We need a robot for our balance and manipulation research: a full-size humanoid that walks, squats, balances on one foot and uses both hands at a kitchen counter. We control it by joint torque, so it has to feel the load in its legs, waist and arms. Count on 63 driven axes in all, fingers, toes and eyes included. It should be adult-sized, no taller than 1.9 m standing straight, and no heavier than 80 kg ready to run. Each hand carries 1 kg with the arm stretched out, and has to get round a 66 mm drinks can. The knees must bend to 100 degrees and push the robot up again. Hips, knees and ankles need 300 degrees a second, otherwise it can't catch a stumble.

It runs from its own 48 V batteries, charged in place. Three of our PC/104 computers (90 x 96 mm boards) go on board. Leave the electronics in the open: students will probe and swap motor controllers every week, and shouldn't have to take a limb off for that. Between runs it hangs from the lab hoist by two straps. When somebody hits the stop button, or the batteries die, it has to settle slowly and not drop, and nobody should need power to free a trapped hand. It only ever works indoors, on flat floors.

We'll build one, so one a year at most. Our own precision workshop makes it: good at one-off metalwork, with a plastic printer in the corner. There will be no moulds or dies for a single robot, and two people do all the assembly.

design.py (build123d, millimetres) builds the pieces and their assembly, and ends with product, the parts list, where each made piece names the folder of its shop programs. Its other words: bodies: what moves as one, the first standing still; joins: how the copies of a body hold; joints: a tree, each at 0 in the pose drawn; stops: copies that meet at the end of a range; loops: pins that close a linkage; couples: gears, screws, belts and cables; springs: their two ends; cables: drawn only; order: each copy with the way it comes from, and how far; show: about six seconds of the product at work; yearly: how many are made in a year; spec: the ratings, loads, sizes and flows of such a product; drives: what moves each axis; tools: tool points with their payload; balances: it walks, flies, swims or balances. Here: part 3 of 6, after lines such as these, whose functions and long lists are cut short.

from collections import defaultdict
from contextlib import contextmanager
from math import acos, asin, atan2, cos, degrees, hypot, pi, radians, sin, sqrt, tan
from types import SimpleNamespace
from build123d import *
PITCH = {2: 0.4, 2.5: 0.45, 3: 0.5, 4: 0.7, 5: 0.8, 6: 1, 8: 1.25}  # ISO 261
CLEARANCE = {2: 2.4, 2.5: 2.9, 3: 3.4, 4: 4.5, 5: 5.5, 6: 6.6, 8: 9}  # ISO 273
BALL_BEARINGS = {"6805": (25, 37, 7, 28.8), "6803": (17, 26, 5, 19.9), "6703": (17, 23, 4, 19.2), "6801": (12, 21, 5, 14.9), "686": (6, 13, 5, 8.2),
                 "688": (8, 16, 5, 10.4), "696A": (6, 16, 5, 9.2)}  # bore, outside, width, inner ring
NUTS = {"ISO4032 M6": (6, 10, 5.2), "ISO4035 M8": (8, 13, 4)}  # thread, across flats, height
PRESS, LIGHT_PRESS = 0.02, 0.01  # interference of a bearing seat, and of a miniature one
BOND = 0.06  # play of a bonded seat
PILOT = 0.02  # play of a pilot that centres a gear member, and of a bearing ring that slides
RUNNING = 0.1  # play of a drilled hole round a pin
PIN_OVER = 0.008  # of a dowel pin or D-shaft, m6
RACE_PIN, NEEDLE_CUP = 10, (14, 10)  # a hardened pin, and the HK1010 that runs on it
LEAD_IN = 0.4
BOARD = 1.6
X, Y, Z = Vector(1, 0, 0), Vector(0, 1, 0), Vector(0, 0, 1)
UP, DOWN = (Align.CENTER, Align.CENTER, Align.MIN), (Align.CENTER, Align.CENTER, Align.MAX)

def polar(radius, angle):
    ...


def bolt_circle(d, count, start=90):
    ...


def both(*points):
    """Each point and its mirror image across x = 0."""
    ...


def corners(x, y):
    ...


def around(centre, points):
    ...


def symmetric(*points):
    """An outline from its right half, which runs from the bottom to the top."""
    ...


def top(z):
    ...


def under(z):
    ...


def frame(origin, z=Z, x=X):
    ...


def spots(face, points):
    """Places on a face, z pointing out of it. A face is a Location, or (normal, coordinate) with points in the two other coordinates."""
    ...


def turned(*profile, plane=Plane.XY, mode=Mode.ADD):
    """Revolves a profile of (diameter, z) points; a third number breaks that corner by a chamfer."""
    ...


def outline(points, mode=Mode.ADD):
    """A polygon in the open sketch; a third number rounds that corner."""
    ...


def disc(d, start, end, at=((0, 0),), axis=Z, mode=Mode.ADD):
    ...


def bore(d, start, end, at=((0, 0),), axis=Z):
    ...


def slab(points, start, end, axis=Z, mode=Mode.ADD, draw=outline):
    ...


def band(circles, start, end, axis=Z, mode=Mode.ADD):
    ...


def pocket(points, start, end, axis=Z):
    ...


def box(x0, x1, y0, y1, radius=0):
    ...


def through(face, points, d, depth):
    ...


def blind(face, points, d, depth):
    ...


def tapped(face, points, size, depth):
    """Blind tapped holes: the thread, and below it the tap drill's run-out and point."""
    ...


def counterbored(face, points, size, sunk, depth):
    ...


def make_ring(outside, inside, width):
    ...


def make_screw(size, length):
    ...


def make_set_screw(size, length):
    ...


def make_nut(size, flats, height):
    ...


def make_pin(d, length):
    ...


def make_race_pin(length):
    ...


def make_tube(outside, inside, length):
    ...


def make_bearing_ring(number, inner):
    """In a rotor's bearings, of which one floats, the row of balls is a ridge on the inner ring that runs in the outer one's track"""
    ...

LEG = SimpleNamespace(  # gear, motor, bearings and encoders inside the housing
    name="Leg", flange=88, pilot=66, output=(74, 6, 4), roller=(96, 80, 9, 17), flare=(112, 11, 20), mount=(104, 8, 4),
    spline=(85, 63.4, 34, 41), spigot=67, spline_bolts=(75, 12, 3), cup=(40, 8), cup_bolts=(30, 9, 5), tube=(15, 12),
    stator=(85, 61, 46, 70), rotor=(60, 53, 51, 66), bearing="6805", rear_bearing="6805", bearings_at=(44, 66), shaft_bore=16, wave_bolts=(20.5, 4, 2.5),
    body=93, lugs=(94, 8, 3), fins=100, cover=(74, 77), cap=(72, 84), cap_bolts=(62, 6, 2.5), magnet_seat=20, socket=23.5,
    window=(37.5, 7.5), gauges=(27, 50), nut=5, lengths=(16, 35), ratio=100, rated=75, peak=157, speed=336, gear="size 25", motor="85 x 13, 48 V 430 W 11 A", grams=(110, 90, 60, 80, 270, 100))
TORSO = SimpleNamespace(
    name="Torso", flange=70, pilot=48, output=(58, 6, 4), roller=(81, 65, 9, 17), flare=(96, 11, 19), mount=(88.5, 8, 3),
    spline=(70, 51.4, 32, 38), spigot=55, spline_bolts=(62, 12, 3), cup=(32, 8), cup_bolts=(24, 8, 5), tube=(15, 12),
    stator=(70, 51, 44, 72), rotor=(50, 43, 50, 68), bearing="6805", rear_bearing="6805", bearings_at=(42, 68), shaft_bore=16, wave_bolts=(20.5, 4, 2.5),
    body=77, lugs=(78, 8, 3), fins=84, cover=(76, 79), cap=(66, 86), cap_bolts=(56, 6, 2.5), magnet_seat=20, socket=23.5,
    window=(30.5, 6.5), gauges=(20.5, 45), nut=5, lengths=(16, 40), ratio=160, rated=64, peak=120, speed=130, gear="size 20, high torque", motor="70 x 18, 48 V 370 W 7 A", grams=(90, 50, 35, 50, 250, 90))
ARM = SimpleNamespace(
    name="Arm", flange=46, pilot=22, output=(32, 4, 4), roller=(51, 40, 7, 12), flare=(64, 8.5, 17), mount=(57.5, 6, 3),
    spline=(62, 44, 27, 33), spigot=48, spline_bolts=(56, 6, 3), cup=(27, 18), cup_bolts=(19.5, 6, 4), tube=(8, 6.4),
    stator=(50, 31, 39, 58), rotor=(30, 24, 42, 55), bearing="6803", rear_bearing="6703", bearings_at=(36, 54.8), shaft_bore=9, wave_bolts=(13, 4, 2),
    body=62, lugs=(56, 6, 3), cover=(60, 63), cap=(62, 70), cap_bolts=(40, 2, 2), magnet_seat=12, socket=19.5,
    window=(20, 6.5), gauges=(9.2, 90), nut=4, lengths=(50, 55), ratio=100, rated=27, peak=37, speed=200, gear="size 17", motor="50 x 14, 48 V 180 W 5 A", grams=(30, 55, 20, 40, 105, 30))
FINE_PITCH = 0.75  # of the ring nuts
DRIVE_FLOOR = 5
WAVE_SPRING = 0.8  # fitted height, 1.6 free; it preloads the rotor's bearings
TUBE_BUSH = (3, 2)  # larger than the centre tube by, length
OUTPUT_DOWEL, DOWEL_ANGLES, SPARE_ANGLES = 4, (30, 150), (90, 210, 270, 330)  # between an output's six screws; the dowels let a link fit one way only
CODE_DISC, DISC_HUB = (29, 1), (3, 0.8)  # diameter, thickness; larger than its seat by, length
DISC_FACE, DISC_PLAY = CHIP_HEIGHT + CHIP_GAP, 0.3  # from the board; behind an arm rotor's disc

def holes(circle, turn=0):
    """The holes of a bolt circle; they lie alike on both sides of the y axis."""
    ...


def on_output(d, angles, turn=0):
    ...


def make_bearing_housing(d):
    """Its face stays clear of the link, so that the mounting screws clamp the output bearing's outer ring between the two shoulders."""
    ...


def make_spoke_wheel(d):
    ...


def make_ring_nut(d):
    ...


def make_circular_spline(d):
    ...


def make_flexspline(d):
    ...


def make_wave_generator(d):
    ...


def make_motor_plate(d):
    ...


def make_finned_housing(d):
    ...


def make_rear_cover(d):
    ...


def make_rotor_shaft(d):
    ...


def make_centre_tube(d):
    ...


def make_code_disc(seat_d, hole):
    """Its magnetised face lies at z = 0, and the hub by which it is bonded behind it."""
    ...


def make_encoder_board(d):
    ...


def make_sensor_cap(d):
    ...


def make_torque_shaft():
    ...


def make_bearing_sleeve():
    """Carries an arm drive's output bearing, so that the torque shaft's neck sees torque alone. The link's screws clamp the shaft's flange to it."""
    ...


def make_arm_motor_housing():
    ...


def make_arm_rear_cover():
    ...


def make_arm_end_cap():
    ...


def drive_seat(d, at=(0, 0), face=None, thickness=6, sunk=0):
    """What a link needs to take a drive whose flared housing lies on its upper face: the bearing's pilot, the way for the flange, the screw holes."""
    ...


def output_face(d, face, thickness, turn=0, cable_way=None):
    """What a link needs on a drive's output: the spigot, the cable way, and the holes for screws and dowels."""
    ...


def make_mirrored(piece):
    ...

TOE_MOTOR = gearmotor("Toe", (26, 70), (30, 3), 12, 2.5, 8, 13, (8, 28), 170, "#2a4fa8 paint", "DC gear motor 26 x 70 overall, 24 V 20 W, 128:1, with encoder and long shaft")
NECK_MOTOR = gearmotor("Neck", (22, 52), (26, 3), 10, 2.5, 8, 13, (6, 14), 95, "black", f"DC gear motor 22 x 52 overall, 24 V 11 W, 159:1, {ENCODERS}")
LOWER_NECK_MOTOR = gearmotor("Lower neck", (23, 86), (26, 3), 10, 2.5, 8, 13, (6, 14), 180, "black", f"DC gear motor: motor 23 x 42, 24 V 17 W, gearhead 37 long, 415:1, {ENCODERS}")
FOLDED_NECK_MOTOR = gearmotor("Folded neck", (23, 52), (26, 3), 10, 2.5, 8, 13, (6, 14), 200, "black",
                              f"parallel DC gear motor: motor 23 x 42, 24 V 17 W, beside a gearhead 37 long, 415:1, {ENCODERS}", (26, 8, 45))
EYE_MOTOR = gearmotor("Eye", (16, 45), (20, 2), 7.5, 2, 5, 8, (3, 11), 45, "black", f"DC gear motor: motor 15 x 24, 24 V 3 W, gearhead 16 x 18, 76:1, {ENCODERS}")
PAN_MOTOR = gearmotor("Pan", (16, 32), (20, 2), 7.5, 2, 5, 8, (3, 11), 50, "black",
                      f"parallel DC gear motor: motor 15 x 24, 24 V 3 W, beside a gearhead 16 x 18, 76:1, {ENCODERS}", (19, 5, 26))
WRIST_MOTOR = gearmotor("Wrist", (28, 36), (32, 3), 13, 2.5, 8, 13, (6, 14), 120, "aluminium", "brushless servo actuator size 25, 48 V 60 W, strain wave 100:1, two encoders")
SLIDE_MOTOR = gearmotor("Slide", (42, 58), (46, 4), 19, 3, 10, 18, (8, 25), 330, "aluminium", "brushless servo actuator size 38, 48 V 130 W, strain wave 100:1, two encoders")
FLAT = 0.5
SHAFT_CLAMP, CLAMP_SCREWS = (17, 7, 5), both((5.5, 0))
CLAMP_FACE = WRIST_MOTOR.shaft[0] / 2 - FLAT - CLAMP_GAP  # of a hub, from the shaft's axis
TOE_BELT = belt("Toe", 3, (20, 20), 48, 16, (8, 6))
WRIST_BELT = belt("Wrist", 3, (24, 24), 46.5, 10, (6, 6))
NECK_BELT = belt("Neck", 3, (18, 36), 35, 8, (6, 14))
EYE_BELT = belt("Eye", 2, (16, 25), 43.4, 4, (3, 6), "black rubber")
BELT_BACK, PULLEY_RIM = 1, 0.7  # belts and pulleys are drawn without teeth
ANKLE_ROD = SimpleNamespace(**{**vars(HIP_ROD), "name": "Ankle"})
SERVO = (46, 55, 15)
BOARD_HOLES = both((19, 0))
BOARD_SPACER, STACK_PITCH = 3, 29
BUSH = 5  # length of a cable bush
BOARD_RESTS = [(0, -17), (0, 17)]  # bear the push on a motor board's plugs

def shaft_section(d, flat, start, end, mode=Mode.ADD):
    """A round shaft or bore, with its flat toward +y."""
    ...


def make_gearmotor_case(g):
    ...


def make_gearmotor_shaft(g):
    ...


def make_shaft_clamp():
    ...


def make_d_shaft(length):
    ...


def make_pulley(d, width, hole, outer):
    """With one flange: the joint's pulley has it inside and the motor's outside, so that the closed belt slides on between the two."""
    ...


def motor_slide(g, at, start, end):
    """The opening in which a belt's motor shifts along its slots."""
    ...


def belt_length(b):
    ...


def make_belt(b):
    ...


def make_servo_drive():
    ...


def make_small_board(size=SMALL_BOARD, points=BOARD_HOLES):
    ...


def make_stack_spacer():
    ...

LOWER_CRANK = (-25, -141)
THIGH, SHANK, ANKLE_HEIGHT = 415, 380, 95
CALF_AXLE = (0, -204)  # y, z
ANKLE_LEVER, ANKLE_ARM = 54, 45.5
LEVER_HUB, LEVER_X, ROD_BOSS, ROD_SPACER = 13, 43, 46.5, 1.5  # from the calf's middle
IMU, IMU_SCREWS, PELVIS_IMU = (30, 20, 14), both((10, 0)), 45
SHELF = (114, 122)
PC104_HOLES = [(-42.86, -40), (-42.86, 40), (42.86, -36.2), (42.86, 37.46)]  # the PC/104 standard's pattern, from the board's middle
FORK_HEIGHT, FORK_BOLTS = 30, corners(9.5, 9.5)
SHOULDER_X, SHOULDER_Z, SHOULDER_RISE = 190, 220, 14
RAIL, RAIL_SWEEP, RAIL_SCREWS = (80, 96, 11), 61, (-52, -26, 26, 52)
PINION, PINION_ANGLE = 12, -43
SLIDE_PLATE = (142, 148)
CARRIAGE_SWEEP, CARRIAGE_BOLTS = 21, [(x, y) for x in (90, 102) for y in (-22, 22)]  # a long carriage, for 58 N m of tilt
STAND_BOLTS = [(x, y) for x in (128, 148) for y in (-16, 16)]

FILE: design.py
def arc_bar(inner, outer, sweep_angle, start, end, mode=Mode.ADD):
    with BuildSketch(Plane(Rot(0, 0, -sweep_angle) * Plane.XZ.location)) as section:
        outline(box(inner, outer, start, end))
    revolve(section.sketch, Axis.Z, 2 * sweep_angle, mode=mode)


def make_curved_rail():
    inner, outer, height = RAIL
    with BuildPart() as rail:
        arc_bar(inner, outer, RAIL_SWEEP, 0, height)
        counterbored(top(height), [polar((inner + outer) / 2, a) for a in RAIL_SCREWS], 4, 4.2, height)
    return rail.part


def make_carriage():
    inner, outer, height = RAIL
    end = SLIDE_PLATE[0] - SHELF[1]
    with BuildPart() as carriage:
        arc_bar(inner - 5, outer + 13, CARRIAGE_SWEEP, 3, end)
        arc_bar(inner - 0.05, outer + 0.05, CARRIAGE_SWEEP + 1, 0, height + 0.05, Mode.SUBTRACT)
        bore(4, end - 7.5, end, CARRIAGE_BOLTS)
    return carriage.part


def pinion_at():
    return polar(RAIL[0] - PINION - 0.3, PINION_ANGLE)


def make_pinion():
    with BuildPart() as pinion:
        disc(2 * PINION, 0, 12)
        shaft_section(SLIDE_MOTOR.shaft[0] + BOND, FLAT, 0, 12, Mode.SUBTRACT)
    return pinion.part


def slide_motor_place():
    return Pos(*pinion_at(), SLIDE_PLATE[1]) * Rot(0, 0, PINION_ANGLE) * Rot(180, 0, 0)


def make_slide_plate():
    g = SLIDE_MOTOR
    with BuildPart() as plate:
        band([*((*p, 5) for p in around(pinion_at(), bolt_circle(2 * sqrt(2) * g.holes, 4, PINION_ANGLE + 45))[2:]), (152, -20, 6), (152, 20, 6), (88, 23, 6)], 0, 6)
        bore(g.pilot + 0.2, 0, 6, [pinion_at()])
        through(Pos(0, 0, -SLIDE_PLATE[1]) * slide_motor_place(), corners(g.holes, g.holes), g.screw, 6)
        bore(CLEARANCE[4], 0, 6, [*CARRIAGE_BOLTS, *STAND_BOLTS])
    return plate.part


# ---------------------------------------------------------------- Arm
ARM_RING = 33
SHOULDER_FLANGE, SHOULDER_WAY = (41, 47), 14  # leaves the arm's loom a bend of three diameters past the second drive
LINK_OUTPUT, LINK_FLANGE = 26, (40, 46)
UPPER_ARM, FOREARM = 300, 252
ARM_SPINE = (LINK_FLANGE[1] + ARM.cap[1] + 7, 10)  # where it starts, thickness
SPINE_SCREWS, BLOCK_SCREWS = both((10, 0), (19, 0)), both((14, 0))
UPPER_SERVOS, FOREARM_SERVO = (-154, -213), -154
ELBOW_SCREWS, ELBOW_LUG = (42, 74), (55, 80)  # above the elbow
WRIST_BLOCK = (-189, -182)
WRIST_HALF, WRIST_PLATE = 22.5, 5
WRIST_SENSOR = (45, -56, -40)
WRIST_BOLTS, GIMBAL_SCREWS = corners(10, 10), both((18.5, 0))
YOKE_CHEEK, YOKE_BUSH, YOKE_SCREWS = (-23, -17), (28, 26), both((4.5, WRIST_SENSOR[2] + 3))  # the cheek runs on the tilt motor's rear
YOKE_HUB = (16, 24)
SIDE_PLATE_SCREWS = (-140, -168)


def shoulder_axis():
    """The first shoulder drive's output in the chest: z inward along its axis, y up."""
    return Pos(SHOULDER_X, 0, SHOULDER_Z) * Rot(0, -SHOULDER_RISE, 0) * frame((-SHOULDER_FLANGE[1], 0, 0), -X, -Y)


def stand_foot():
    return shoulder_axis().inverse() * Pos(0, 0, SLIDE_PLATE[1])

def make_shoulder_stand():
    with BuildPart() as stand:
        band([(0, 0, ARM_RING), (-25, -70, 0), (25, -70, 0)], 3.5, 44)
        pocket(box(-40, 40, -34, 40), ARM.flare[1], 44)
        with Locations(stand_foot()):
            Box(500, 200, 60, align=DOWN, mode=Mode.SUBTRACT)
        drive_seat(ARM, thickness=5)
        tapped(stand_foot() * Rot(180, 0, 0), [(x, -y) for x, y in STAND_BOLTS], 4, 8)
    return stand.part


def make_shoulder_bracket():
    """z along the second shoulder drive from the shoulder's centre, y toward the first."""
    (inner, outer), face = SHOULDER_FLANGE, ARM.flare[1] - LINK_OUTPUT
    with BuildPart() as bracket:
        band([(0, 0, ARM_RING), (23, inner, 0), (23, outer, 0), (-23, outer, 0), (-23, inner, 0)], face - 5, face)
        slab(symmetric((23, face - 5), (23, 23, 22.9)), inner, outer, Y)
        drive_seat(ARM, face=face, thickness=5)
        output_face(ARM, (Y, outer), outer - inner, cable_way=SHOULDER_WAY)
    return bracket.part


def make_arm_link():
    """z along the drive that turns it, from the joint's centre; y toward the next drive."""
    inner, outer = LINK_FLANGE
    with BuildPart() as link:
        slab(symmetric((23, -23, 22.9), (23, outer)), -LINK_OUTPUT - 7, -LINK_OUTPUT)
        slab(symmetric((23, -LINK_OUTPUT), (23, 23, 22.9)), inner, outer, Y)
        output_face(ARM, top(-LINK_OUTPUT), 7)
        output_face(ARM, (Y, outer), outer - inner)
    return link.part


def make_arm_retainer():
    with BuildPart() as ring:
        disc(ARM.flare[0], 4, ARM.flare[1])
        drive_seat(ARM, thickness=4.5)
    return ring.part


def make_arm_flange():
    with BuildPart() as flange:
        disc(ARM.body + 2, 0, 7)
        bore(CLEARANCE[ARM.lugs[2]], 0, 7, holes(ARM.lugs))
        counterbored(under(0), SPINE_SCREWS, 4, 4.2, 7)
        pocket(box(-5, 5, -23, 23, 4.9), 0, 7)
    return flange.part


def spine_head():
    start = -ARM_SPINE[0]
    pocket(box(-5, 5, start - 8, start + 8, 4.9), 0, ARM_SPINE[1])
    tapped((Y, start), [(x, ARM_SPINE[1] / 2) for x, _ in SPINE_SCREWS], 4, 9)


def make_upper_spine():
    """x outward, y up from the shoulder's centre."""
    start, thickness, edge = -ARM_SPINE[0], ARM_SPINE[1], LINK_OUTPUT - ARM.flare[1]
    with BuildPart() as spine:
        slab([(-23, start), (-23, -244, 3), (-6, -266, 3), (edge, -266), (edge, ELBOW_LUG[1] + 0.5 - UPPER_ARM), (23, ELBOW_LUG[1] + 0.5 - UPPER_ARM), (23, start)], 0, thickness)
        spine_head()
        for z in UPPER_SERVOS:
            bore(3, 0, thickness, around((0, z), BOARD_HOLES))
            pocket(box(-10, 10, z - 6, z + 14, 6), 0, thickness)
        bore(3, 0, thickness, around((0, sum(UPPER_SERVOS) / 2), BOARD_HOLES))
        tapped((X, edge), [(z - UPPER_ARM, thickness / 2) for z in ELBOW_SCREWS], 5, 8.5)
    return spine.part


def make_elbow_ring():
    (shoulder, end), half = ELBOW_LUG, ARM_SPINE[1] / 2 - 0.1
    with BuildPart() as ring:
        band([(0, 0, ARM_RING), (11, shoulder, 0), (-11, shoulder, 0)], 3.5, ARM.flare[1])
        slab(symmetric((11, shoulder - 5), (11, shoulder), (half, shoulder, 2.1), (half, end, 2)), 3.5, ARM.flare[1])
        drive_seat(ARM, thickness=5)
        bore(CLEARANCE[5], 3.5, ARM.flare[1], [(0, z) for z in ELBOW_SCREWS])
    return ring.part


def make_forearm_spine():
    thickness = ARM_SPINE[1]
    with BuildPart() as spine:
        slab(box(-23, 23, WRIST_BLOCK[1], -ARM_SPINE[0]), 0, thickness)
        spine_head()
        bore(3, 0, thickness, around((0, FOREARM_SERVO), BOARD_HOLES))
        tapped((-Y, WRIST_BLOCK[1]), [(x, thickness / 2) for x, _ in BLOCK_SCREWS], 4, 9)
        tapped((-X, -23), [(z, thickness / 2) for z in SIDE_PLATE_SCREWS], 3, 5)
    return spine.part


def make_forearm_side():
    with BuildPart() as plate:
        slab(box(-23, 23, -27, 27, 3), 0, 5)
        counterbored(top(5), [(0, z - FOREARM_SERVO) for z in SIDE_PLATE_SCREWS], 3, 3, 5)
        bore(3, 0, 5, BOARD_HOLES)
    return plate.part


def make_wrist_block():
    with BuildPart() as block:
        slab(box(-24, 24, -WRIST_HALF, WRIST_HALF, 8), 0, 7)
        counterbored(under(0), BLOCK_SCREWS, 4, 4.2, 7)
        bore(10, 0, 7, [(0, -12), (0, 12)])
        for normal in (Y, -Y):
            tapped((normal, WRIST_HALF * normal.Y), both((11, 3.5)), 3, 6)
    return block.part


def make_wrist_plate():
    """From the wrist's centre, y up."""
    g, end = WRIST_MOTOR, FOREARM + WRIST_BLOCK[1]
    with BuildPart() as plate:
        slab(symmetric((10, -10, 9), (10, 10), (17, 28), (17, end, 2)), 0, WRIST_PLATE)
        bore(BALL_BEARINGS["686"][1] - LIGHT_PRESS, 0, WRIST_PLATE)
        motor_slide(g, (0, WRIST_BELT.between), 0, WRIST_PLATE)
        bore(g.screw, 0, WRIST_PLATE, around((0, WRIST_BELT.between), corners(g.holes, g.holes)))
        bore(CLEARANCE[3], 0, WRIST_PLATE, both((11, end - 3.5)))
    return plate.part


def make_wrist_gimbal():
    """z along the second wrist axis, x along the first."""
    g = WRIST_MOTOR
    with BuildPart() as gimbal:
        slab(symmetric((16, -17, 2), (WRIST_HALF - 0.3, -8), (WRIST_HALF - 0.3, 8), (16, 17, 2)), -10, 10)
        bore(g.case[0] + 0.3, -10, 10)
        tapped(top(10), corners(g.holes, g.holes), g.screw, 6.5)
        bore(6 - PRESS, -WRIST_HALF, WRIST_HALF, axis=X)
        through(top(10), GIMBAL_SCREWS, 4, 7.9)
    return gimbal.part


def make_hand_yoke(bored=True):
    """z along the second wrist axis, y up. The shaft's seat opens toward x, where its clamp lies."""
    low = WRIST_SENSOR[2]
    with BuildPart() as yoke:
        slab([(16, low + 6), (10, -13.2), (CLAMP_FACE, -13.2, 4.6), (CLAMP_FACE, 9), (-9.5, 9, 3), (-9.5, -8, 10), (-16, low + 6)], *YOKE_HUB)
        slab(symmetric((16, YOKE_CHEEK[1], 7), (16, YOKE_HUB[1])), low, low + 6, Y)
        if bored:
            bore(WRIST_MOTOR.shaft[0], *YOKE_HUB)
        tapped(frame((CLAMP_FACE, 0, sum(YOKE_HUB) / 2), X, Y), CLAMP_SCREWS, 3, 7.5)
        bore(CLEARANCE[3], low, low + 6, WRIST_BOLTS, Y)
        tapped(under(YOKE_CHEEK[1]), YOKE_SCREWS, 3, 7)
    return yoke.part


def make_yoke_cheek():
    low = WRIST_SENSOR[2]
    with BuildPart() as cheek:
        band([(0, 0, YOKE_BUSH[0] / 2 + 2.5), (-7, low + 2, 2), (7, low + 2, 2)], *YOKE_CHEEK)
        bore(YOKE_BUSH[0] - PRESS, *YOKE_CHEEK)
        bore(CLEARANCE[3], *YOKE_CHEEK, YOKE_SCREWS)
    return cheek.part


# ---------------------------------------------------------------- Hand; z counts from the wrist's centre
PALM_TOP, FINGER, TONGUE, KNUCKLE = -61, (15, 10), 6, 7.5  # a link's width and thickness
PHALANX, FINGER_TIP, FINGER_PIN, SLOT, SLOT_DEPTH = 42, 38, 3, TONGUE / 2 + 0.1, 8.5  # the forks keep the cutter's radius
ACTUATOR = (7.5, 13, 12)  # inner and outer radius, width
KNUCKLES = {"index": (-27, -138), "middle": (-9, -145), "ring": (9, -138), "little": (27, -131)}
THUMB_AT, THUMB_BASE, THUMB_SLANT = (-34, -103), (45, 0), 55  # opposed and open, the thumb lets in a can of 66
PALM_SCREWS, PALM_HOLE, PALM_HOLES = (-14, 14), 11, both((12, 23))
VALVES, VALVES_AT, VALVE_SCREWS = (36, 22, 15), -78, both((12, 0))
VALVE_BOARD, VALVE_BOARD_HOLES, VALVE_BOARD_AT = (50, 24), both((20.5, 0)), (4, -104)
SHELL = (26, 34, -41, -92)
FINGER_PAD, PAD_AT, PALM_PAD, PALM_PAD_AT = (11, 21, 1.5), -19.5, (48, 25, 1.5), (3, -108)


def make_palm_flange():
    with BuildPart() as flange:
        slab(box(-SHELL[0] + 2, SHELL[0] - 2, -SHELL[1] + 2, SHELL[1] - 2, 12), 0, 5)
        bore(CLEARANCE[3], 0, 5, WRIST_BOLTS)
        counterbored(top(5), [(0, y) for y in PALM_SCREWS], 3, 3.1, 5)
        bore(PALM_HOLE, 0, 5, PALM_HOLES)
        for normal in (X, -X):
            tapped((normal, (SHELL[0] - 2) * normal.X), [(0, 2.5)], 2.5, 5)
    return flange.part


def make_palm():
    """x to the rear, y up."""
    thickness = FINGER[1]
    (thumb_y, thumb_z), tips = THUMB_AT, list(KNUCKLES.values())
    with BuildPart() as palm:
        slab([(22, PALM_TOP), (-22, PALM_TOP), (-22, thumb_z + KNUCKLE, 2.2), (thumb_y - 5, thumb_z + KNUCKLE), (thumb_y - 5, thumb_z - KNUCKLE),
              (-34.5, thumb_z - KNUCKLE, 2.1), *(p for y, z in tips for p in ((y - (7.5 if y < -20 else 9), z - 5, 2.1 * (y > 0)), (y + (7.5 if y > 20 else 9), z - 5, 2.1 * (y < -20)))),
              (34.5, -100, 10), (22, -84, 10)], 0, thickness)
        for y, z in tips:
            pocket(box(y - SLOT, y + SLOT, z - 20, z + SLOT_DEPTH, 2.1), 0, thickness)
        pocket(box(thumb_y - 20, thumb_y + SLOT_DEPTH, thumb_z - SLOT, thumb_z + SLOT, 2.1), 0, thickness)
        for y, z in tips:
            if y == KNUCKLES["middle"][0]:
                bore(FINGER_PIN - PRESS, y - 11.5, y + 11.5, [(z, thickness / 2)], X)
            else:
                outward, edge = (X if y > 0 else -X), (KNUCKLE if abs(y) > 20 else 11.5)
                blind((outward, y + edge * outward.X), [(z, thickness / 2)], FINGER_PIN - PRESS, edge + 8.5)
        blind((Y, thumb_z + KNUCKLE), [(thumb_y, thickness / 2)], FINGER_PIN - PRESS, 13.5)
        bore(3, 0, thickness, [*around((0, VALVES_AT), VALVE_SCREWS), *around(VALVE_BOARD_AT, VALVE_BOARD_HOLES)])
        tapped((Y, PALM_TOP), [(y, thickness / 2) for y in PALM_SCREWS], 3, 7)
    return palm.part


def finger_root(length):
    """A link along -z from its pin, with its back toward +y and the tongue that goes into the fork before it."""
    width, thickness = FINGER
    slab([(thickness / 2, -length), (thickness / 2, thickness / 2, 4.9), (-thickness / 2, thickness / 2, 4.9), (-thickness / 2, -length)], -TONGUE / 2, TONGUE / 2, X)
    slab(box(-width / 2, width / 2, -thickness / 2, thickness / 2), -length, -KNUCKLE)
    bore(FINGER_PIN + RUNNING, -TONGUE / 2, TONGUE / 2, axis=X)


def make_phalanx():
    width, thickness = FINGER
    with BuildPart() as link:
        finger_root(PHALANX + thickness / 2)
        pocket(box(-SLOT, SLOT, -PHALANX - 20, SLOT_DEPTH - PHALANX, 2.1), -thickness, thickness, Y)
        bore(FINGER_PIN - PRESS, -width / 2, width / 2, [(0, -PHALANX)], X)
    return link.part


def make_finger_tip():
    width, thickness = FINGER
    with BuildPart() as link:
        finger_root(FINGER_TIP)
        slab([(-width / 2, 10), (-width / 2, -14), (-6, -FINGER_TIP, 5), (6, -FINGER_TIP, 5), (width / 2, -14), (width / 2, 10)], -thickness, thickness, Y, Mode.INTERSECT)
        slab([(-6, 10), (-6, -26), (-3, -FINGER_TIP, 2), (3, -FINGER_TIP, 2), (6, -16), (6, 10)], -width, width, X, Mode.INTERSECT)
    return link.part


def thumb_root():
    """The thumb's first pin in its base, with -z along the straight thumb and y out of its back."""
    return Pos(0, -THUMB_BASE[0], -THUMB_BASE[1]) * Rot(-THUMB_SLANT, 0, 0) * Rot(0, 0, 180)


def make_thumb_base():
    width, thickness = FINGER
    half, root = thickness / 2, thumb_root()
    corner = lambda y, z: tuple((root * Pos(0, y, z)).position)[1:]
    with BuildPart() as base:
        slab([(half, -KNUCKLE), (half, half, 4.9), (-half, half, 4.9), (-half, -KNUCKLE)], -TONGUE / 2, TONGUE / 2)
        slab([(-KNUCKLE, KNUCKLE), corner(half, 14), corner(half, -half), corner(-half, -half), (*corner(-half, 10), 2.1), (-KNUCKLE, -KNUCKLE)], -half, half, X)
        slab([corner(half, 10), corner(half, -half), corner(-half, -half), corner(-half, 10)], -width / 2, width / 2, X)
        with BuildSketch(Plane(root * Plane.XZ.location)) as slot:
            outline(box(-SLOT, SLOT, -20, SLOT_DEPTH, 2.1))
        extrude(slot.sketch, half, both=True, mode=Mode.SUBTRACT)
        bore(FINGER_PIN + RUNNING, -TONGUE / 2, TONGUE / 2)
        bore(FINGER_PIN - PRESS, -width / 2, width / 2, [corner(0, 0)], X)
    return base.part


def make_fluid_actuator(moving):
    """A folded chamber that arches over a finger joint's back; its moving half slides in the other."""
    inner, outer, width = ACTUATOR

    def arch(margin, start, end, mode=Mode.ADD):
        with BuildSketch(Plane(Rot(start, 0, 0) * Plane.XY.location)) as section:
            outline(box(margin - width / 2, width / 2 - margin, inner + margin, outer - margin, 1))
        revolve(section.sketch, Axis.X, end - start, mode=mode)

    with BuildPart() as half:
        if moving:
            arch(0, -80, -12)
            arch(1.1, -13, 30)
        else:
            arch(0, -11, 80)
            arch(1, -12, 32, Mode.SUBTRACT)
        pocket(box(-width, width, -outer, FINGER[1] / 2), -outer, outer)
    return half.part


def make_hand_shell():
    x, y, high, low = SHELL
    with BuildPart() as shell:
        slab(box(-x, x, -y, y, 14), low, high)
        pocket(box(1.9 - x, x - 1.9, 1.7 - y, y - 1.7, 12), low, high)
        pocket(box(-15, 15, high - 25, high + 10, 4), -y - 1, -y + 12, Y)
        bore(CLEARANCE[2.5], -x, x, [(0, PALM_TOP + 2.5)], X)
    return shell.part


# ---------------------------------------------------------------- Neck; z counts from the lower group's centre
FORK_GAP, FORK_CHEEK, FORK_BASE, NECK_CROSS = 18, 5, 6, 17.5
CROSS_CLAMP, CROSS_NOTCH, CROSS_SEAT = 13.8, 7, 9  # from the cross's middle to a shaft's clamp and to the end of its notch; depth of the shaft's seat
NECK = 140  # between the lower and the upper group
NECK_COLUMN, YAW_BEARINGS, YAW_PLATE, YAW_PULLEY = 34, (37, 78), (83, 89), 90
YAW_NUT, YAW_THREAD = (17, 4), (12, 1, 32.5, 37.5)  # holds the head on, and preloads both bearings through the lower one's sliding inner ring


def make_neck_fork():
    g, half, side = NECK_MOTOR, FORK_GAP + FORK_CHEEK, 13.5
    with BuildPart() as fork:
        slab(box(-half, half, -side, side), -FORK_HEIGHT, FORK_BASE - FORK_HEIGHT)
        slab(symmetric((side, -FORK_HEIGHT), (side, side, 4)), -half, -FORK_GAP, X)
        slab(symmetric((side, -FORK_HEIGHT), (side, FORK_BASE - FORK_HEIGHT), (10, -10), (10, 10, 9.9)), FORK_GAP, half, X)
        bore(BALL_BEARINGS["686"][1] - LIGHT_PRESS, -half, half, axis=X)
        bore(g.screw, -half, -FORK_GAP, corners(g.holes, g.holes), X)
        bore(10, -FORK_HEIGHT, FORK_BASE - FORK_HEIGHT)
        counterbored(top(FORK_BASE - FORK_HEIGHT), FORK_BOLTS, 3, 3.1, FORK_BASE)
    return fork.part


def make_neck_cross(bored=True):
    half, end = SHAFT_CLAMP[0] / 2, NECK_CROSS
    with BuildPart() as cross:
        slab([(-end, -CLAMP_FACE), (-CROSS_NOTCH, -CLAMP_FACE, 3.1), (-CROSS_NOTCH, -end, 0.5), (end, -end, 0.5),
              (end, CROSS_NOTCH, 0.5), (CLAMP_FACE, CROSS_NOTCH, 3.1), (CLAMP_FACE, end), (-end, end, 0.5)], -half, half)
        for normal, side in ((-X, -Y), (Y, X)):
            if bored:
                blind((normal, end * sum(normal)), [(0, 0)], NECK_MOTOR.shaft[0], CROSS_SEAT)
            tapped(frame(normal * CROSS_CLAMP + side * CLAMP_FACE, side, Z), CLAMP_SCREWS, 3, 7.5)
            blind((-normal, -end * sum(normal)), [(0, 0)], 6 - PRESS, 6)
    return cross.part


def make_neck_column():
    race, width = BALL_BEARINGS["6801"][1] - PRESS, BALL_BEARINGS["6801"][2]
    low, high = YAW_BEARINGS
    with BuildPart() as column:
        turned((race, FORK_HEIGHT, LEAD_IN), (NECK_COLUMN, FORK_HEIGHT, LEAD_IN), (NECK_COLUMN, YAW_PLATE[0], LEAD_IN), (race, YAW_PLATE[0], LEAD_IN),
               (race, high), (race - 3, high), (race - 3, low + width), (race, low + width))
        for face in (under(FORK_HEIGHT), top(YAW_PLATE[0])):
            tapped(face, FORK_BOLTS, 3, 7)
    return column.part


def make_yaw_plate():
    g, thickness = NECK_MOTOR, YAW_PLATE[1] - YAW_PLATE[0]
    with BuildPart() as plate:
        band([(0, 0, 19), (10, NECK_BELT.between + 10, 4), (-10, NECK_BELT.between + 10, 4)], 0, thickness)
        bore(18, 0, thickness)
        motor_slide(g, (0, NECK_BELT.between), 0, thickness)
        bore(g.screw, 0, thickness, around((0, NECK_BELT.between), corners(g.holes, g.holes)))
        counterbored(top(thickness), FORK_BOLTS, 3, 3.1, thickness)
    return plate.part


def make_yaw_shaft():
    land, shoulder, end = BALL_BEARINGS["6801"][0] + PRESS / 2, YAW_PULLEY + NECK_BELT.width + 2 * PULLEY_RIM, NECK - FORK_HEIGHT
    sliding, tip = BALL_BEARINGS["6801"][0] - PILOT, YAW_THREAD[2]
    with BuildPart() as shaft:
        turned((8, tip), (sliding, tip, 0.7), (sliding, YAW_BEARINGS[1] - 1), (land, YAW_BEARINGS[1] - 0.5), (land, YAW_PLATE[0]), (14, YAW_PLATE[0], 0.2), (14, shoulder), (18, shoulder), (18, end - 6),
               (NECK_COLUMN, end - 6, LEAD_IN), (NECK_COLUMN, end, LEAD_IN), (8, end))
        pocket(box(-8, 8, 7 - FLAT, 8), YAW_PLATE[0], shoulder)
        bore(3, end - 6, end, FORK_BOLTS)
    return shaft.part


def make_yaw_nut():
    (outside, height), d = YAW_NUT, YAW_THREAD[0]
    with BuildPart() as nut:
        turned((d, 0), (outside, 0, 0.3), (outside, height - 1), (d + 2.5, height), (d, height))
        pocket(box(-outside, outside, -1.25, 1.25), 0, 1)
    return nut.part


# ---------------------------------------------------------------- Head; z counts from the upper group's centre
EYE, EYE_BALL, LENS, LENS_RISE = (46.5, -58.5, 72.65), 42, (13, 14), 9
HEAD_BASE, HEAD_TOP, HEAD_Y, HEAD_HALF, HEAD_WALL = (30, 36), (150, 155), (-24, 70), (62, 50), 5
HEAD_SCREWS, BASE_SCREWS, CHEEK_ROWS, CHEEK_SHEET = (-40, 0, 40), (-34, -22, 22, 34), (-30, 30), 3
FRAME_GAP = 17  # half the opening by which the front frame comes down over the eyes' mounts
EYE_MOUNT, EYE_MOUNT_SCREWS, CARRIER_LEG, CARRIER_FLOOR = (7, 12), (-18, -4), (19.3, 25.2), (-23, -20)
EYE_HUB, EYE_SPACER = (19, 12), 2  # two bearings in one bore; their inner rings are pressed toward each other with 15 N, which takes out all play
EYE_SCREW_HOLES = (2.5, 15, both((11, 0)))  # beside the lenses: diameter, how far their floor lies from the middle
HEAD_COMPUTER, HEAD_IMU = 90, (0, -14)
CROWN, CROWN_SCREWS, CROWN_MICROPHONES = 172, corners(42, 34), both((20, -16))
MICROPHONE, CHEEK_MICROPHONES = (6, 5), both((35, -30.5))
HEAD_MIDDLE = sum(HEAD_Y) / 2


def head_side():
    """The slanted face on the side of the head's frames: x to the rear, y up along it."""
    lean = degrees(atan2(HEAD_HALF[0] - HEAD_HALF[1], HEAD_TOP[1] - HEAD_BASE[0]))
    return Pos(sum(HEAD_HALF) / 2, HEAD_MIDDLE, (HEAD_BASE[0] + HEAD_TOP[1]) / 2) * Rot(0, -lean, 0) * frame((0, 0, 0), X, Y)


def cheek_screws():
    return both(*(((HEAD_Y[1] - HEAD_Y[0] + HEAD_WALL) / 2, z) for z in CHEEK_ROWS))


def head_threads(row, z):
    for normal, y in zip((-Y, Y), HEAD_Y):
        tapped((normal, y), [(x, z) for x in row], 2.5, 6)


def make_head_base():
    thickness = HEAD_BASE[1] - HEAD_BASE[0]
    with BuildPart() as base:
        slab(box(-58, 58, *HEAD_Y, 1), 0, thickness)
        bore(3, 0, thickness, FORK_BOLTS)
        bore(10, 0, thickness)
        counterbored(under(0), both(*((sum(EYE_MOUNT) / 2, y) for y in EYE_MOUNT_SCREWS)), 2.5, 2.6, thickness)
        for s in (1, -1):
            pocket(box(s * 22, s * 52, -13, 59, 8), 0, thickness)
        pocket(box(-14, 14, 24, 59, 8), 0, thickness)
        head_threads(BASE_SCREWS, thickness / 2)
    return base.part


def make_head_top():
    thickness = HEAD_TOP[1] - HEAD_TOP[0]
    with BuildPart() as plate:
        slab(box(-HEAD_HALF[1], HEAD_HALF[1], *HEAD_Y, 1), 0, thickness)
        bore(3, 0, thickness, around((0, HEAD_MIDDLE), [*CROWN_SCREWS, *around(HEAD_IMU, IMU_SCREWS)]))
        pocket(box(-32, 32, 26, 60, 8), 0, thickness)
        head_threads(HEAD_SCREWS, thickness / 2)
    return plate.part


def make_head_frame(front):
    """y up."""
    (low, high), (wide, narrow) = (HEAD_BASE[0], HEAD_TOP[1]), HEAD_HALF
    side = Plane.XZ.location.inverse() * Pos(0, -HEAD_MIDDLE - HEAD_WALL / 2, 0) * head_side()
    with BuildPart() as plate:
        slab(symmetric((wide, low, 1), (narrow, high, 1)), 0, HEAD_WALL)
        if front:
            pocket(symmetric((wide - 9, low + 8, 3), (narrow - 8, high - 7, 3)), 0, HEAD_WALL)
            pocket(box(-FRAME_GAP, FRAME_GAP, low, low + 10), 0, HEAD_WALL)
        else:
            pocket(box(-35, 35, low + 16, high - 14, 10), 0, HEAD_WALL)
            bore(3, 0, HEAD_WALL, around((0, HEAD_COMPUTER), [(-x, y) for x, y in PC104_HOLES]))
        bore(CLEARANCE[2.5], 0, HEAD_WALL, [(x, sum(plate_at) / 2) for row, plate_at in ((BASE_SCREWS, HEAD_BASE), (HEAD_SCREWS, HEAD_TOP)) for x in row])
        for turn in (Location(), Pos(0, 0, HEAD_WALL) * Rot(0, 180, 0)):
            tapped(turn * side, [(0, z) for z in CHEEK_ROWS], 2.5, 6)
    return plate.part


def make_head_cheek():
    half = (HEAD_Y[1] - HEAD_Y[0]) / 2 + HEAD_WALL
    with BuildPart() as plate:
        slab(box(-half, half, CHEEK_ROWS[0] - 6, CHEEK_ROWS[1] + 6, 4), 0, CHEEK_SHEET)
        for s in (1, -1):
            pocket(box(s * 27, s * 43, -18, 26, 4), 0, CHEEK_SHEET)
        bore(CLEARANCE[2.5], 0, CHEEK_SHEET, cheek_screws())
        bore(3, 0, CHEEK_SHEET, BOARD_HOLES)
        bore(MICROPHONE[0] + BOND, 0, CHEEK_SHEET, CHEEK_MICROPHONES)
    return plate.part


def make_crown():
    height = CROWN - HEAD_TOP[1]
    with BuildPart() as crown:
        for wall, mode in ((0, Mode.ADD), (2, Mode.SUBTRACT)):
            with BuildSketch() as foot:
                RectangleRounded(98 - 3 * wall, 92 - 3 * wall, 8 - wall)
            with BuildSketch(Plane.XY.offset(height - wall)) as head:
                RectangleRounded(62 - wall, 56 - wall, 6 - wall)
            loft([foot.sketch.face(), head.sketch.face()], mode=mode)
        disc(10, 0, 2, CROWN_SCREWS)
        bore(7, 2, height, CROWN_SCREWS)
        bore(CLEARANCE[3], 0, 2, CROWN_SCREWS)
        bore(MICROPHONE[0] + BOND, 0, height, CROWN_MICROPHONES)
        for x in (-11, 11):
            pocket(box(x - 8, x + 8, 4, height - 4, 2), -50, 50, Y)
    return crown.part


def make_eye_mount():
    """x to the rear, y up."""
    g, (_, y, z), thickness = EYE_MOTOR, EYE, EYE_MOUNT[1] - EYE_MOUNT[0]
    motor = y + EYE_BELT.between
    with BuildPart() as plate:
        slab([(-22, HEAD_BASE[1]), (0, HEAD_BASE[1]), (motor + 11, z + 11, 3), (y - 10, z + 11, 9), (y - 10, z - 11, 9), (-40, z - 14, 6), (-22, HEAD_BASE[1] + 8, 3)], 0, thickness)
        disc(EYE_HUB[0], thickness, EYE_HUB[1], [(y, z)])
        bore(BALL_BEARINGS["686"][1] - LIGHT_PRESS, 0, EYE_HUB[1], [(y, z)])
        motor_slide(g, (motor, z), 0, thickness)
        bore(g.screw, 0, thickness, around((motor, z), corners(g.holes, g.holes)))
        tapped((-Y, HEAD_BASE[1]), [(s, thickness / 2) for s in EYE_MOUNT_SCREWS], 2.5, 5)
    return plate.part


def make_eye_carrier():
    """From the eye's centre: y toward the head's middle, z up."""
    g, (low, high), (near, far) = PAN_MOTOR, CARRIER_FLOOR, (EYE[0] - x for x in CARRIER_LEG[::-1])
    with BuildPart() as carrier:
        slab([(-10, -10, 2), (10, -10, 2), (10, 10), (8, near), (8, far), (-8, far), (-8, near), (-10, 10)], low, high)
        slab(symmetric((8, low), (7, 7, 6.5)), near, far, Y)
        bore(g.pilot + 0.2, low, high)
        bore(g.screw, low, high, corners(g.holes, g.holes))
        bore(6 - PRESS, near, far, axis=Y)
    return carrier.part


def make_eyeball():
    with BuildPart() as ball:
        Sphere(EYE_BALL / 2, rotation=(0, 0, 90))
        pocket(box(-30, 30, -30, 30), -30, CARRIER_FLOOR[1] + 0.5)
        bore(LENS[0] + 0.2, -30, -3, [(0, LENS_RISE), (0, -LENS_RISE)], Y)
        bore(13, -3, 30, axis=Y)
        bore(EYE_SCREW_HOLES[0], -30, -EYE_SCREW_HOLES[1], EYE_SCREW_HOLES[2], Y)
        shaft_section(PAN_MOTOR.shaft[0] + 0.2, FLAT, -30, CARRIER_FLOOR[0] + PAN_MOTOR.shaft[1], Mode.SUBTRACT)
    return ball.part


def make_camera():
    d, length = LENS
    with BuildPart() as camera:
        turned((0, 0), (d, 0), (d, length, 0.5), (d - 4, length), (d - 6, length - 1), (0, length - 0.6))
    return camera.part


# ---------------------------------------------------------------- The parts list and the assembly record
pieces, shapes, places, turned_over = {}, {}, defaultdict(list), {}
bodies = defaultdict(list)
joins, joints, stops, loops, couples, drives, springs, cables, tools, order = ([] for _ in range(10))
bench = SimpleNamespace(root=Location(), side="", steps=order)

CREAM, WHITE, BLACK, HARD_COAT = "#e8e4cf plastic", "#f2f2ee plastic", "#19191b anodised aluminium", "#8c8d86 anodised aluminium"
ALUMINIUM, STRONG_ALUMINIUM, SHEET, STEEL = "aluminium 6061-T6", "aluminium 7075-T6", "aluminium 5052-H32", "alloy steel 42CrMo4"


def made(name, shape, material=ALUMINIUM, finish="aluminium", flat=None, **more):
    """flat: the thickness of a plate that serves both sides by being turned over."""
    if flat:
        turned_over[name] = Pos(0, 0, flat) * Rot(0, 180, 0)
    pieces[name] = {"folder": name.lower().replace(" ", "_"), "material": material, "finish": finish, **more}
    shapes[name] = shape


def handed(name, shape, *args, **more):
    made(f"Left {name}", shape, *args, **more)
    made(f"Right {name}", lambda: make_mirrored(shape()), *args, **more)


def bought(name, shape, sold_as, grams=None, finish="steel", **more):
    pieces[name] = {"bought": sold_as, "finish": finish, **({"grams": grams} if grams else {}), **more}
    shapes[name] = shape


def thread(male, d, start, end, pitch=None):
    return {"male": male, "d": d, "pitch": pitch or PITCH[d], "from": list(start), "to": list(end)}


def reflected(v, sign=1):
    return Vector(-v.X, v.Y, v.Z) * sign if bench.side == "right" else v


def placed(place):
    """Where a place on a limb lies in the product. Limbs are laid out as the left one; the right one is its mirror image."""
    p = Plane(place)
    return bench.root * frame(reflected(p.origin), reflected(p.z_dir), reflected(p.x_dir, -1))


def point(place, at=(0, 0, 0)):
    return [round(v, 4) for v in placed(place * Pos(Vector(at))).position]


def way(place, along, sign=1):
    local = (place * Pos(Vector(along).normalized())).position - place.position
    return [round(v, 6) for v in (bench.root * Pos(reflected(local, sign))).position - bench.root.position]


def named(name):
    """A limb's own bodies and joints take its side; a leading slash names one that both limbs share."""
    return name[1:] if name[0] == "/" else f"{bench.side} {name}".strip()


@contextmanager
def limb(root, which):
    bench.root, bench.side = root, which
    yield
    bench.root, bench.side = Location(), ""


@contextmanager
def group(name, place, along, travel):
    """What is built aside and then fitted as one."""
    outer, bench.steps = bench.steps, []
    yield
    outer.append({"group": named(name), "steps": bench.steps})
    bench.steps = outer
    step(["@" + named(name)], place, along, travel)


def copy(piece, place, body):
    piece = f"{bench.side.title()} {piece}" if piece[0].islower() else piece
    places[piece].append(placed(place * turned_over[piece] if bench.side == "right" and piece in turned_over else place))
    name = f"{piece}-{len(places[piece])}"
    bodies[named(body)].append(name)
    return name


def step(copies, place, along, travel):
    """along, travel: the way out of the place and its length, or lists of them for several moves."""
    if isinstance(along, list):
        how = {"path": [[round(v * length, 4) for v in way(place, move)] for move, length in zip(along, travel)]}
    else:
        how = {"from": way(place, along), "travel": travel}
    bench.steps.append({"put": list(copies), **(how if any("put" in s for s in bench.steps) else {})})


def put(piece, place, body, along=Z, travel=30, to=None, by="glue"):
    """Fits one copy, from the given direction of its own; to: the copy that it is bonded or pressed to."""
    name = copy(piece, place, body)
    step([name], place, along, travel)
    if to:
        joins.append([name, to, by])
    return name


def put_unit(parts, place, along=Z, travel=30):
    """Fits the parts (piece, body) of one bought unit together."""
    names = [copy(piece, place, body) for piece, body in parts]
    step(names, place, along, travel)
    return names


# Every screw, set screw and ring nut is set with thread locker
def screws(size, length, place, face, points, body, aside=()):
    """Cap screws whose heads bear on a face of the piece at that place; aside: each (way, length) by which they are brought in line first."""
    name = f"Screw M{size}x{length}"
    if name not in pieces:
        bought(name, lambda: make_screw(size, length), f"ISO4762 M{size}x{length}")
    seats = [place * spot for spot in spots(face, points)]
    copies = [copy(name, spot, body) for spot in seats]
    step(copies, place, *map(list, zip((face[0], length + 1), *aside))) if aside else step(copies, seats[0], Z, length + 1)


def set_screw(size, length, place, face, at, body):
    name = f"Set screw M{size}x{length}"
    bought(name, lambda: make_set_screw(size, length), f"ISO4026 M{size}x{length}")
    put(name, place * spots(face, [at])[0], body, travel=25)


def pin(d, length, place, face, at, body, to=None, travel=None, along=Z):
    """A dowel pin, m6, that starts on a face and is pressed in from the side that the face looks to. Needles run on those of 10."""
    name = f"Pin {d}x{length}"
    if d == RACE_PIN:
        bought(name, lambda: make_race_pin(length), f"hardened and ground pull dowel (ISO 8735 A), 60 HRC, {d} h6 x {length}")
    else:
        bought(name, lambda: make_pin(d + PIN_OVER, length), f"ISO2338 {d}x{length}")
    return put(name, place * spots(face, [at])[0], body, along, travel or length + 2, to, "press")


def d_shaft(length, place, body, to):
    """A shaft of 6 along z, with its flat toward y, pressed in from its free end."""
    name = f"D-shaft 6x{length}"
    bought(name, lambda: make_d_shaft(length), f"ground steel D-shaft 6 m6 x {length}")
    return put(name, place, body, travel=length + 2, to=to, by="press")


def nut(standard, place, body, along=Z):
    name = f"Nut {standard.split()[1]}"
    bought(name, lambda: make_nut(*NUTS[standard]), standard)
    put(name, place, body, along, 25)


def cable_bush(hole, place, body, to, along=Z):
    """Lines the edge of a hole that cables pass; z runs through the hole."""
    name = f"Cable bush {hole}"
    bought(name, lambda: make_ring(hole - BOND, hole - 2, BUSH), f"nylon cable bush for a hole of {hole}", finish="black plastic", material="PA6")
    put(name, place, body, along, BUSH + 2, to)


def ball_bearing(number, place, outer_body, inner_body, along=Z, travel=20):
    for ring in ("outer", "inner"):
        bought(f"Bearing {number} {ring}", lambda inner=ring == "inner": make_bearing_ring(number, inner), f"BEARING {number}")
    return put_unit([(f"Bearing {number} outer", outer_body), (f"Bearing {number} inner", inner_body)], place, along, travel)


def hinge(name, on, moves, place, axis=Z, span=None, pose=0, **more):
    """A hinge through a place; span counts from the upright pose, in which pose is 0."""
    joints.append({"name": named(name), "type": "hinge", "on": named(on), "moves": named(moves), "at": point(place), "axis": way(place, axis, -1),
                   **({"range": [round(v - pose, 2) for v in span]} if span else {}), **more})


def driven(joint, by, rated, peak, speed, **more):
    drives.append({"joint": named(joint), "by": list(by), "rated": rated, "peak": peak, "speed": speed, **more})


def couple(follows, drive, between, **how):
    couples.append({"follows": named(follows), "drive": named(drive), "between": list(between), **how})


def pull(follows, drive, ratio):
    couples.append({"follows": named(follows), "drive": named(drive), "cable": True, "ratio": ratio})

def list_drive(d):
    n, (roller, spline, cup, plug, stator, rotor) = d.name, d.grams
    outside, inside, front, back = d.roller
    nut = [0, 0, back + 1.5], [0, 0, back + d.nut]
    gear, motor = f"strain wave gear set {d.gear}, {d.ratio}:1", f"frameless brushless motor {d.motor}, with PT1000"
    code = f"axial nonius encoder magnet disc {CODE_DISC[0]}, 32 and 31 pole pairs, pole width 1.28, steel-backed, hub bore"
    made(f"{n} bearing housing", lambda: make_bearing_housing(d))
    if d is ARM:
        made("Arm torque shaft", make_torque_shaft, STRONG_ALUMINIUM)
        made("Arm bearing sleeve", make_bearing_sleeve, STRONG_ALUMINIUM, threads=[thread(True, inside - 2, *nut, FINE_PITCH)])
        made("Arm motor housing", make_arm_motor_housing)
        made("Arm rear cover", make_arm_rear_cover)
        made("Arm end cap", make_arm_end_cap)
    else:
        made(f"{n} spoke wheel", lambda: make_spoke_wheel(d), STRONG_ALUMINIUM, threads=[thread(True, inside - 2, *nut, FINE_PITCH)])
        made(f"{n} motor plate", lambda: make_motor_plate(d))
        made(f"{n} finned housing", lambda: make_finned_housing(d))
        made(f"{n} rear cover", lambda: make_rear_cover(d))
        made(f"{n} sensor cap", lambda: make_sensor_cap(d), "PA12", CREAM)
    made(f"{n} ring nut", lambda: make_ring_nut(d), threads=[thread(False, inside - 2, *nut, FINE_PITCH)])
    made(f"{n} rotor shaft", lambda: make_rotor_shaft(d), STRONG_ALUMINIUM)
    made(f"{n} centre tube", lambda: make_centre_tube(d))
    made(f"{n} encoder board", lambda: make_encoder_board(d), "FR4", "green")
    list_roller_bearing(n, outside, inside, back - front, roller)
    bought(f"{n} circular spline", lambda: make_circular_spline(d), gear, spline)
    bought(f"{n} flexspline", lambda: make_flexspline(d), gear, cup)
    bought(f"{n} wave generator", lambda: make_wave_generator(d), gear, plug)
    bought(f"{n} stator", lambda: make_ring(d.stator[0] - BOND, d.stator[1], d.stator[3] - d.stator[2]), motor, stator, "copper")
    bought(f"{n} rotor", lambda: make_ring(*d.rotor[:2], d.rotor[3] - d.rotor[2]), motor, rotor)
    bought(f"{n} motor magnet", lambda: make_code_disc(d.magnet_seat, d.shaft_bore), f"{code} {d.magnet_seat}", 3, "black")
    bought(f"{n} output magnet", lambda: make_code_disc(d.tube[0] + BOND, d.tube[0] + BOND), f"{code} {d.tube[0]}", 3, "black")
    (_, race, _, between), width = BALL_BEARINGS[d.rear_bearing], TUBE_BUSH[1]
    bought(f"Wave spring {race}", lambda: make_tube(race - 0.4, max(race - 5, between + 0.4), WAVE_SPRING), f"wave spring washer for a bearing of {race}, 1.6 free, 40 N at {WAVE_SPRING}")
    bought(f"Tube bush {d.tube[0]}", lambda: make_ring(d.tube[0] + TUBE_BUSH[0], d.tube[0] + RUNNING, width),
           f"polymer plain bearing {d.tube[0]} x {d.tube[0] + TUBE_BUSH[0]} x {width}", finish="#2434b8 plastic", material="PA6")


def list_roller_bearing(name, outside, inside, width, grams):
    sold_as, middle = f"sealed crossed roller bearing {inside}x{outside}x{width}", (outside + inside) / 2
    bought(f"{name} roller bearing outer", lambda: make_ring(outside, middle + 0.1, width), sold_as, round(grams * 0.55))
    bought(f"{name} roller bearing inner", lambda: make_ring(middle - 0.1, inside, width), sold_as, round(grams * 0.45))


def build_drive(d, name, at, out, fixed, moving, along=Z, travel=30, closed=True):
    """One joint drive, built aside. at: the place of its housing; out: that of its output; closed: no flange shares its through screws."""
    n, spin, small = d.name, f"{name} rotor", d is ARM
    with group(f"{name} drive", at, along, travel):
        case = plate = put("Arm motor housing" if small else f"{n} motor plate", at, fixed)
        put(f"{n} circular spline", at, fixed, -Z)
        housing = put(f"{n} bearing housing", at, fixed, -Z)
        if not small:
            screws(d.spline_bolts[2], d.lengths[0], at, under(d.spline[2] - DRIVE_FLOOR), holes(d.spline_bolts), fixed)
        race, front = ball_bearing(d.bearing, at * Pos(0, 0, d.bearings_at[0]), fixed, spin, travel=35)
        with group(f"{name} armature", at, Z, 45):
            shaft = put(f"{n} rotor shaft", at, spin, to=front, by="press")
            rotor = put(f"{n} rotor", at * Pos(0, 0, d.rotor[2]), spin, to=shaft)
        plug = put(f"{n} wave generator", at, spin, -Z, 50)
        screws(d.wave_bolts[2], 8, at, under(d.bearings_at[0] - 4), holes(d.wave_bolts), spin)
        with group(f"{name} output", at, -Z, 90):
            wheel = put("Arm torque shaft" if small else f"{n} spoke wheel", out, moving)
            if small:
                put("Arm bearing sleeve", out, moving, to=wheel, by="press")
            outer, _ = put_unit([(f"{n} roller bearing outer", fixed), (f"{n} roller bearing inner", moving)], out * Pos(0, 0, d.roller[2]))
            put(f"{n} ring nut", out, moving)
            cup = put(f"{n} flexspline", out, moving)
            screws(d.cup_bolts[2], 8, out, top(d.cup[1] + 3), holes(d.cup_bolts), moving)
            tube = put(f"{n} centre tube", out, moving, travel=50, to=wheel)
        if not small:
            case = put(f"{n} finned housing", at, fixed, travel=45)
        stator = put(f"{n} stator", at * Pos(0, 0, d.stator[2]), fixed, travel=45, to=case)
        _, rear = ball_bearing(d.rear_bearing, at * Pos(0, 0, d.bearings_at[1]), fixed, spin)
        put(f"Wave spring {BALL_BEARINGS[d.rear_bearing][1]}", at * Pos(0, 0, d.bearings_at[1] + BALL_BEARINGS[d.rear_bearing][2]), fixed)
        put(f"{n} rear cover", at, fixed)
        if not small:
            screws(d.lugs[2], d.lengths[1], at, top(d.cover[1]), holes(d.lugs), fixed)
        put(f"{n} motor magnet", at * Pos(0, 0, d.cover[1] - DISC_FACE) * Rot(180, 0, 0), spin, -Z, to=shaft)
        board = put(f"{n} encoder board", at * Pos(0, 0, d.cover[1]) * Rot(0, 0, 180 * small), fixed)
        put(f"{n} output magnet", out * Pos(0, 0, d.cover[1] + BOARD + DISC_FACE), moving, to=tube)  # set with a feeler gauge on its chip
        if small:
            screws(2, 5, at, top(d.cover[1] + BOARD), holes(d.cap_bolts), fixed)
            cap = put("Arm end cap", at, fixed)
            if closed:
                screws(d.lugs[2], d.lengths[0], at, top(d.cap[1]), holes(d.lugs), fixed)
        else:
            cap = put(f"{n} sensor cap", at, fixed)
            screws(d.cap_bolts[2], 8, at, top(d.cap[1] - 2.5), holes(d.cap_bolts), fixed)
        put(f"Tube bush {d.tube[0]}", at * Pos(0, 0, d.cap[1] - TUBE_BUSH[1]), fixed, travel=10, to=cap)
    joins.extend([[race, plate, "press"], [outer, housing, "press"], [rear, shaft, "press"]])
    hinge(spin, fixed, spin, at)
    return SimpleNamespace(d=d, motor=(stator, rotor), gear=(plug, cup), rotor=spin, at=at, out=out, fixed=fixed, moving=moving, board=board, wheel=wheel)


def mount(unit, thickness, length, skip=()):
    """Screws a drive's flared housing to a link that is so thick under the heads."""
    d = unit.d
    screws(d.mount[2], length, unit.at, under(d.flare[1] - thickness), [p for k, p in enumerate(holes(d.mount)) if k not in skip], unit.fixed)


def couple_output(unit, thickness, length, lined=None, depth=None, cable_way=None):
    """Pins and screws a link to a drive's output. lined: the link's copy, if a loom leaves through it; depth: how thick it is beside the screws' heads."""
    d, depth = unit.d, depth or thickness
    if d is not ARM:
        dowel = 2 * int(depth / 2) + 6
        for spot in on_output(d, DOWEL_ANGLES):
            pin(OUTPUT_DOWEL, dowel, unit.out, under(dowel - depth), spot, unit.moving, unit.wheel)
    screws(d.output[2], length, unit.out, under(-thickness), holes(d.output), unit.moving)
    if lined:
        cable_bush(cable_way or d.tube[0] + 1, unit.out * Pos(0, 0, -depth), unit.moving, lined, -Z)


def gear_down(unit, joint, sense=1):
    couple(unit.rotor, joint, unit.gear, ratio=-unit.d.ratio * sense, unit=True)


def drive_joint(name, unit, span, pose=0, sense=1, by_housing=False):
    """A hinge on a drive's axis. by_housing: the output stands on the link before, and the housing goes with the link after."""
    on, moves = (unit.moving, unit.fixed) if by_housing else (unit.fixed, unit.moving)
    hinge(name, on, moves, unit.at, Z * sense, span, pose)
    gear_down(unit, name, -sense if by_housing else sense)
    driven(name, unit.motor, unit.d.rated, unit.d.peak, unit.d.speed)


def list_gearmotor(g):
    bought(f"{g.name} motor", lambda: make_gearmotor_case(g), g.sold_as, g.grams, g.finish)
    bought(f"{g.name} motor shaft", lambda: make_gearmotor_shaft(g), g.sold_as)


def fit_gearmotor(g, at, out, fixed, moving, along=-Z, travel=25, from_front=False):
    """at: the flange's front face, z along the shaft."""
    names = [copy(f"{g.name} motor", at, fixed), copy(f"{g.name} motor shaft", out, moving)]
    step(names, at, along, travel)
    for s in (1, -1):
        screws(g.screw, g.screw_length, at, top(0) if from_front else under(-g.flange[1]), [(s * g.holes, g.holes), (s * g.holes, -g.holes)], fixed,
               ((X * s, 6), (Y, 150)) if g.folded else ())
    return names


def clamp_shaft(place, body, aside=()):
    """place: the middle of a shaft's flat, with z out of it and x across the shaft."""
    put("Shaft clamp", place, body, travel=25)
    screws(3, 12, place, top(SHAFT_CLAMP[2]), CLAMP_SCREWS, body, aside)


def list_belt(b):
    sold_as = f"toothed belt {'AT3 on steel cords' if b.pitch == 3 else 'GT2'}, pitch {b.pitch}, {belt_length(b) / b.pitch:.0f} teeth, {b.width} wide"
    bought(f"{b.name} belt", lambda: make_belt(b), sold_as, 3, b.finish, material="rubber")
    for which, d, teeth, hole in zip(("motor", "joint"), (b.small, b.large), b.teeth, b.bores):
        bought(f"{b.name} {which} pulley", lambda d=d, hole=hole, outer=which == "motor": make_pulley(d, b.width, hole, outer),
               f"toothed pulley with one flange, pitch {b.pitch}, {teeth} teeth, D-bore {hole}",
               finish="aluminium", material="aluminium")


def fit_belt(b, place, body, pulley, motor_body, shaft):
    """The belt, and then the motor's pulley. place: the joint pulley's inner face, with y toward the motor. Gives both copies."""
    return put(f"{b.name} belt", place, body, travel=25), put(f"{b.name} motor pulley", pulley, motor_body, travel=20, to=shaft)


def fit_servo(place, body, spacer=False, length=22):
    """A servo drive under its carrier board, z away from what carries it; the terminals lie toward +y."""
    put("Servo drive", place, body, travel=12)
    board = put("Servo carrier board", place * Pos(0, 0, SERVO[2]), body, travel=12)
    if spacer:
        step([copy("Stack spacer", place * Pos(*p, SERVO[2] + BOARD), body) for p in BOARD_HOLES], place, Z, 25)
    else:
        screws(3, length, place, top(SERVO[2] + BOARD), BOARD_HOLES, body)
    return board


def fit_motor_board(place, body, carrier, name="Motor board", points=BOARD_HOLES, rests=BOARD_RESTS, length=8):
    for rest in rests:
        put("Board spacer", place * Pos(*rest), body, travel=10, to=carrier)
    step([copy("Board spacer", place * Pos(*p), body) for p in points], place, Z, 10)
    board = put(name, place * Pos(0, 0, BOARD_SPACER), body, travel=12)
    screws(3, length, place, top(BOARD_SPACER + BOARD), points, body)
    return board


def build_rod(r, name, start, end, axis, first, second):
    """A push rod between two pins, built aside; axis: that of the pins. Gives the places of its two eyes."""
    along = (end - start).normalized()
    normal = (axis - along * axis.dot(along)).normalized()
    eyes = [frame(at, normal, to.cross(normal)) for at, to in ((start, along), (end, -along))]
    with group(name, frame(start, axis, axis.cross(Z if abs(axis.Z) < 0.9 else X)), Z, 20):
        put(f"{r.name} rod", frame(start + along * (r.reach - r.screwed), along, normal), name)
        for eye, (ball, body) in zip(eyes, (first, second)):
            nut(r.nut, eye * frame((0, r.reach, 0), Y, X), name, -Z)
            step([copy(f"{r.name} rod end", eye, name), copy(f"{r.name} rod ball", ball, body)], eye, -Y, 20)
    return eyes


for drive in (LEG, TORSO, ARM):
    list_drive(drive)
for motor in (TOE_MOTOR, NECK_MOTOR, LOWER_NECK_MOTOR, FOLDED_NECK_MOTOR, EYE_MOTOR, PAN_MOTOR, WRIST_MOTOR, SLIDE_MOTOR):
    list_gearmotor(motor)
for stage in (TOE_BELT, WRIST_BELT, NECK_BELT, EYE_BELT):
    list_belt(stage)
made("Shaft clamp", make_shaft_clamp, STEEL, "steel")
bought("Servo drive", make_servo_drive, "digital servo drive 60 V, 20 A continuous, 40 A peak, CANopen, encoder input", 50, "#2b2b2b plastic")
made("Servo carrier board", make_small_board, "FR4", "green")
made("Motor board", make_small_board, "FR4", "green")
made("Foot board", make_small_board, "FR4", "green")
bought("Stack spacer", make_stack_spacer, "hexagon spacer M3, male and female", finish="brass", material="brass",
       threads=[thread(True, 3, (0, 0, 0), (0, 0, -22)), thread(False, 3, (0, 0, STACK_PITCH - SERVO[2] - BOARD), (0, 0, STACK_PITCH - SERVO[2] - BOARD - 8))])
bought("Board spacer", lambda: make_tube(6, 3.2, BOARD_SPACER), "nylon spacer 3.2 x 6 x 3", finish=WHITE, material="PA6")

# ---------------------------------------------------------------- The pose
LEG_POSE = {"left": SimpleNamespace(turn=26, spread=1, flex=2, knee=18), "right": SimpleNamespace(turn=1, spread=1.5, flex=6, knee=19)}
ANKLE_ROD_LENGTH = round(hypot(CALF_AXLE[0] + ANKLE_LEVER - ANKLE_ARM, SHANK + CALF_AXLE[1]), 1)
HIP_ROD_LENGTH = hypot(*LOWER_CRANK)
ROD_X = ROD_BOSS + ROD_SPACER + ANKLE_ROD.ball[1] / 2


def axes(place):
    p = Plane(place)
    return p.x_dir, p.y_dir, p.z_dir


def at(place, *offset):
    return (place * Pos(*offset)).position
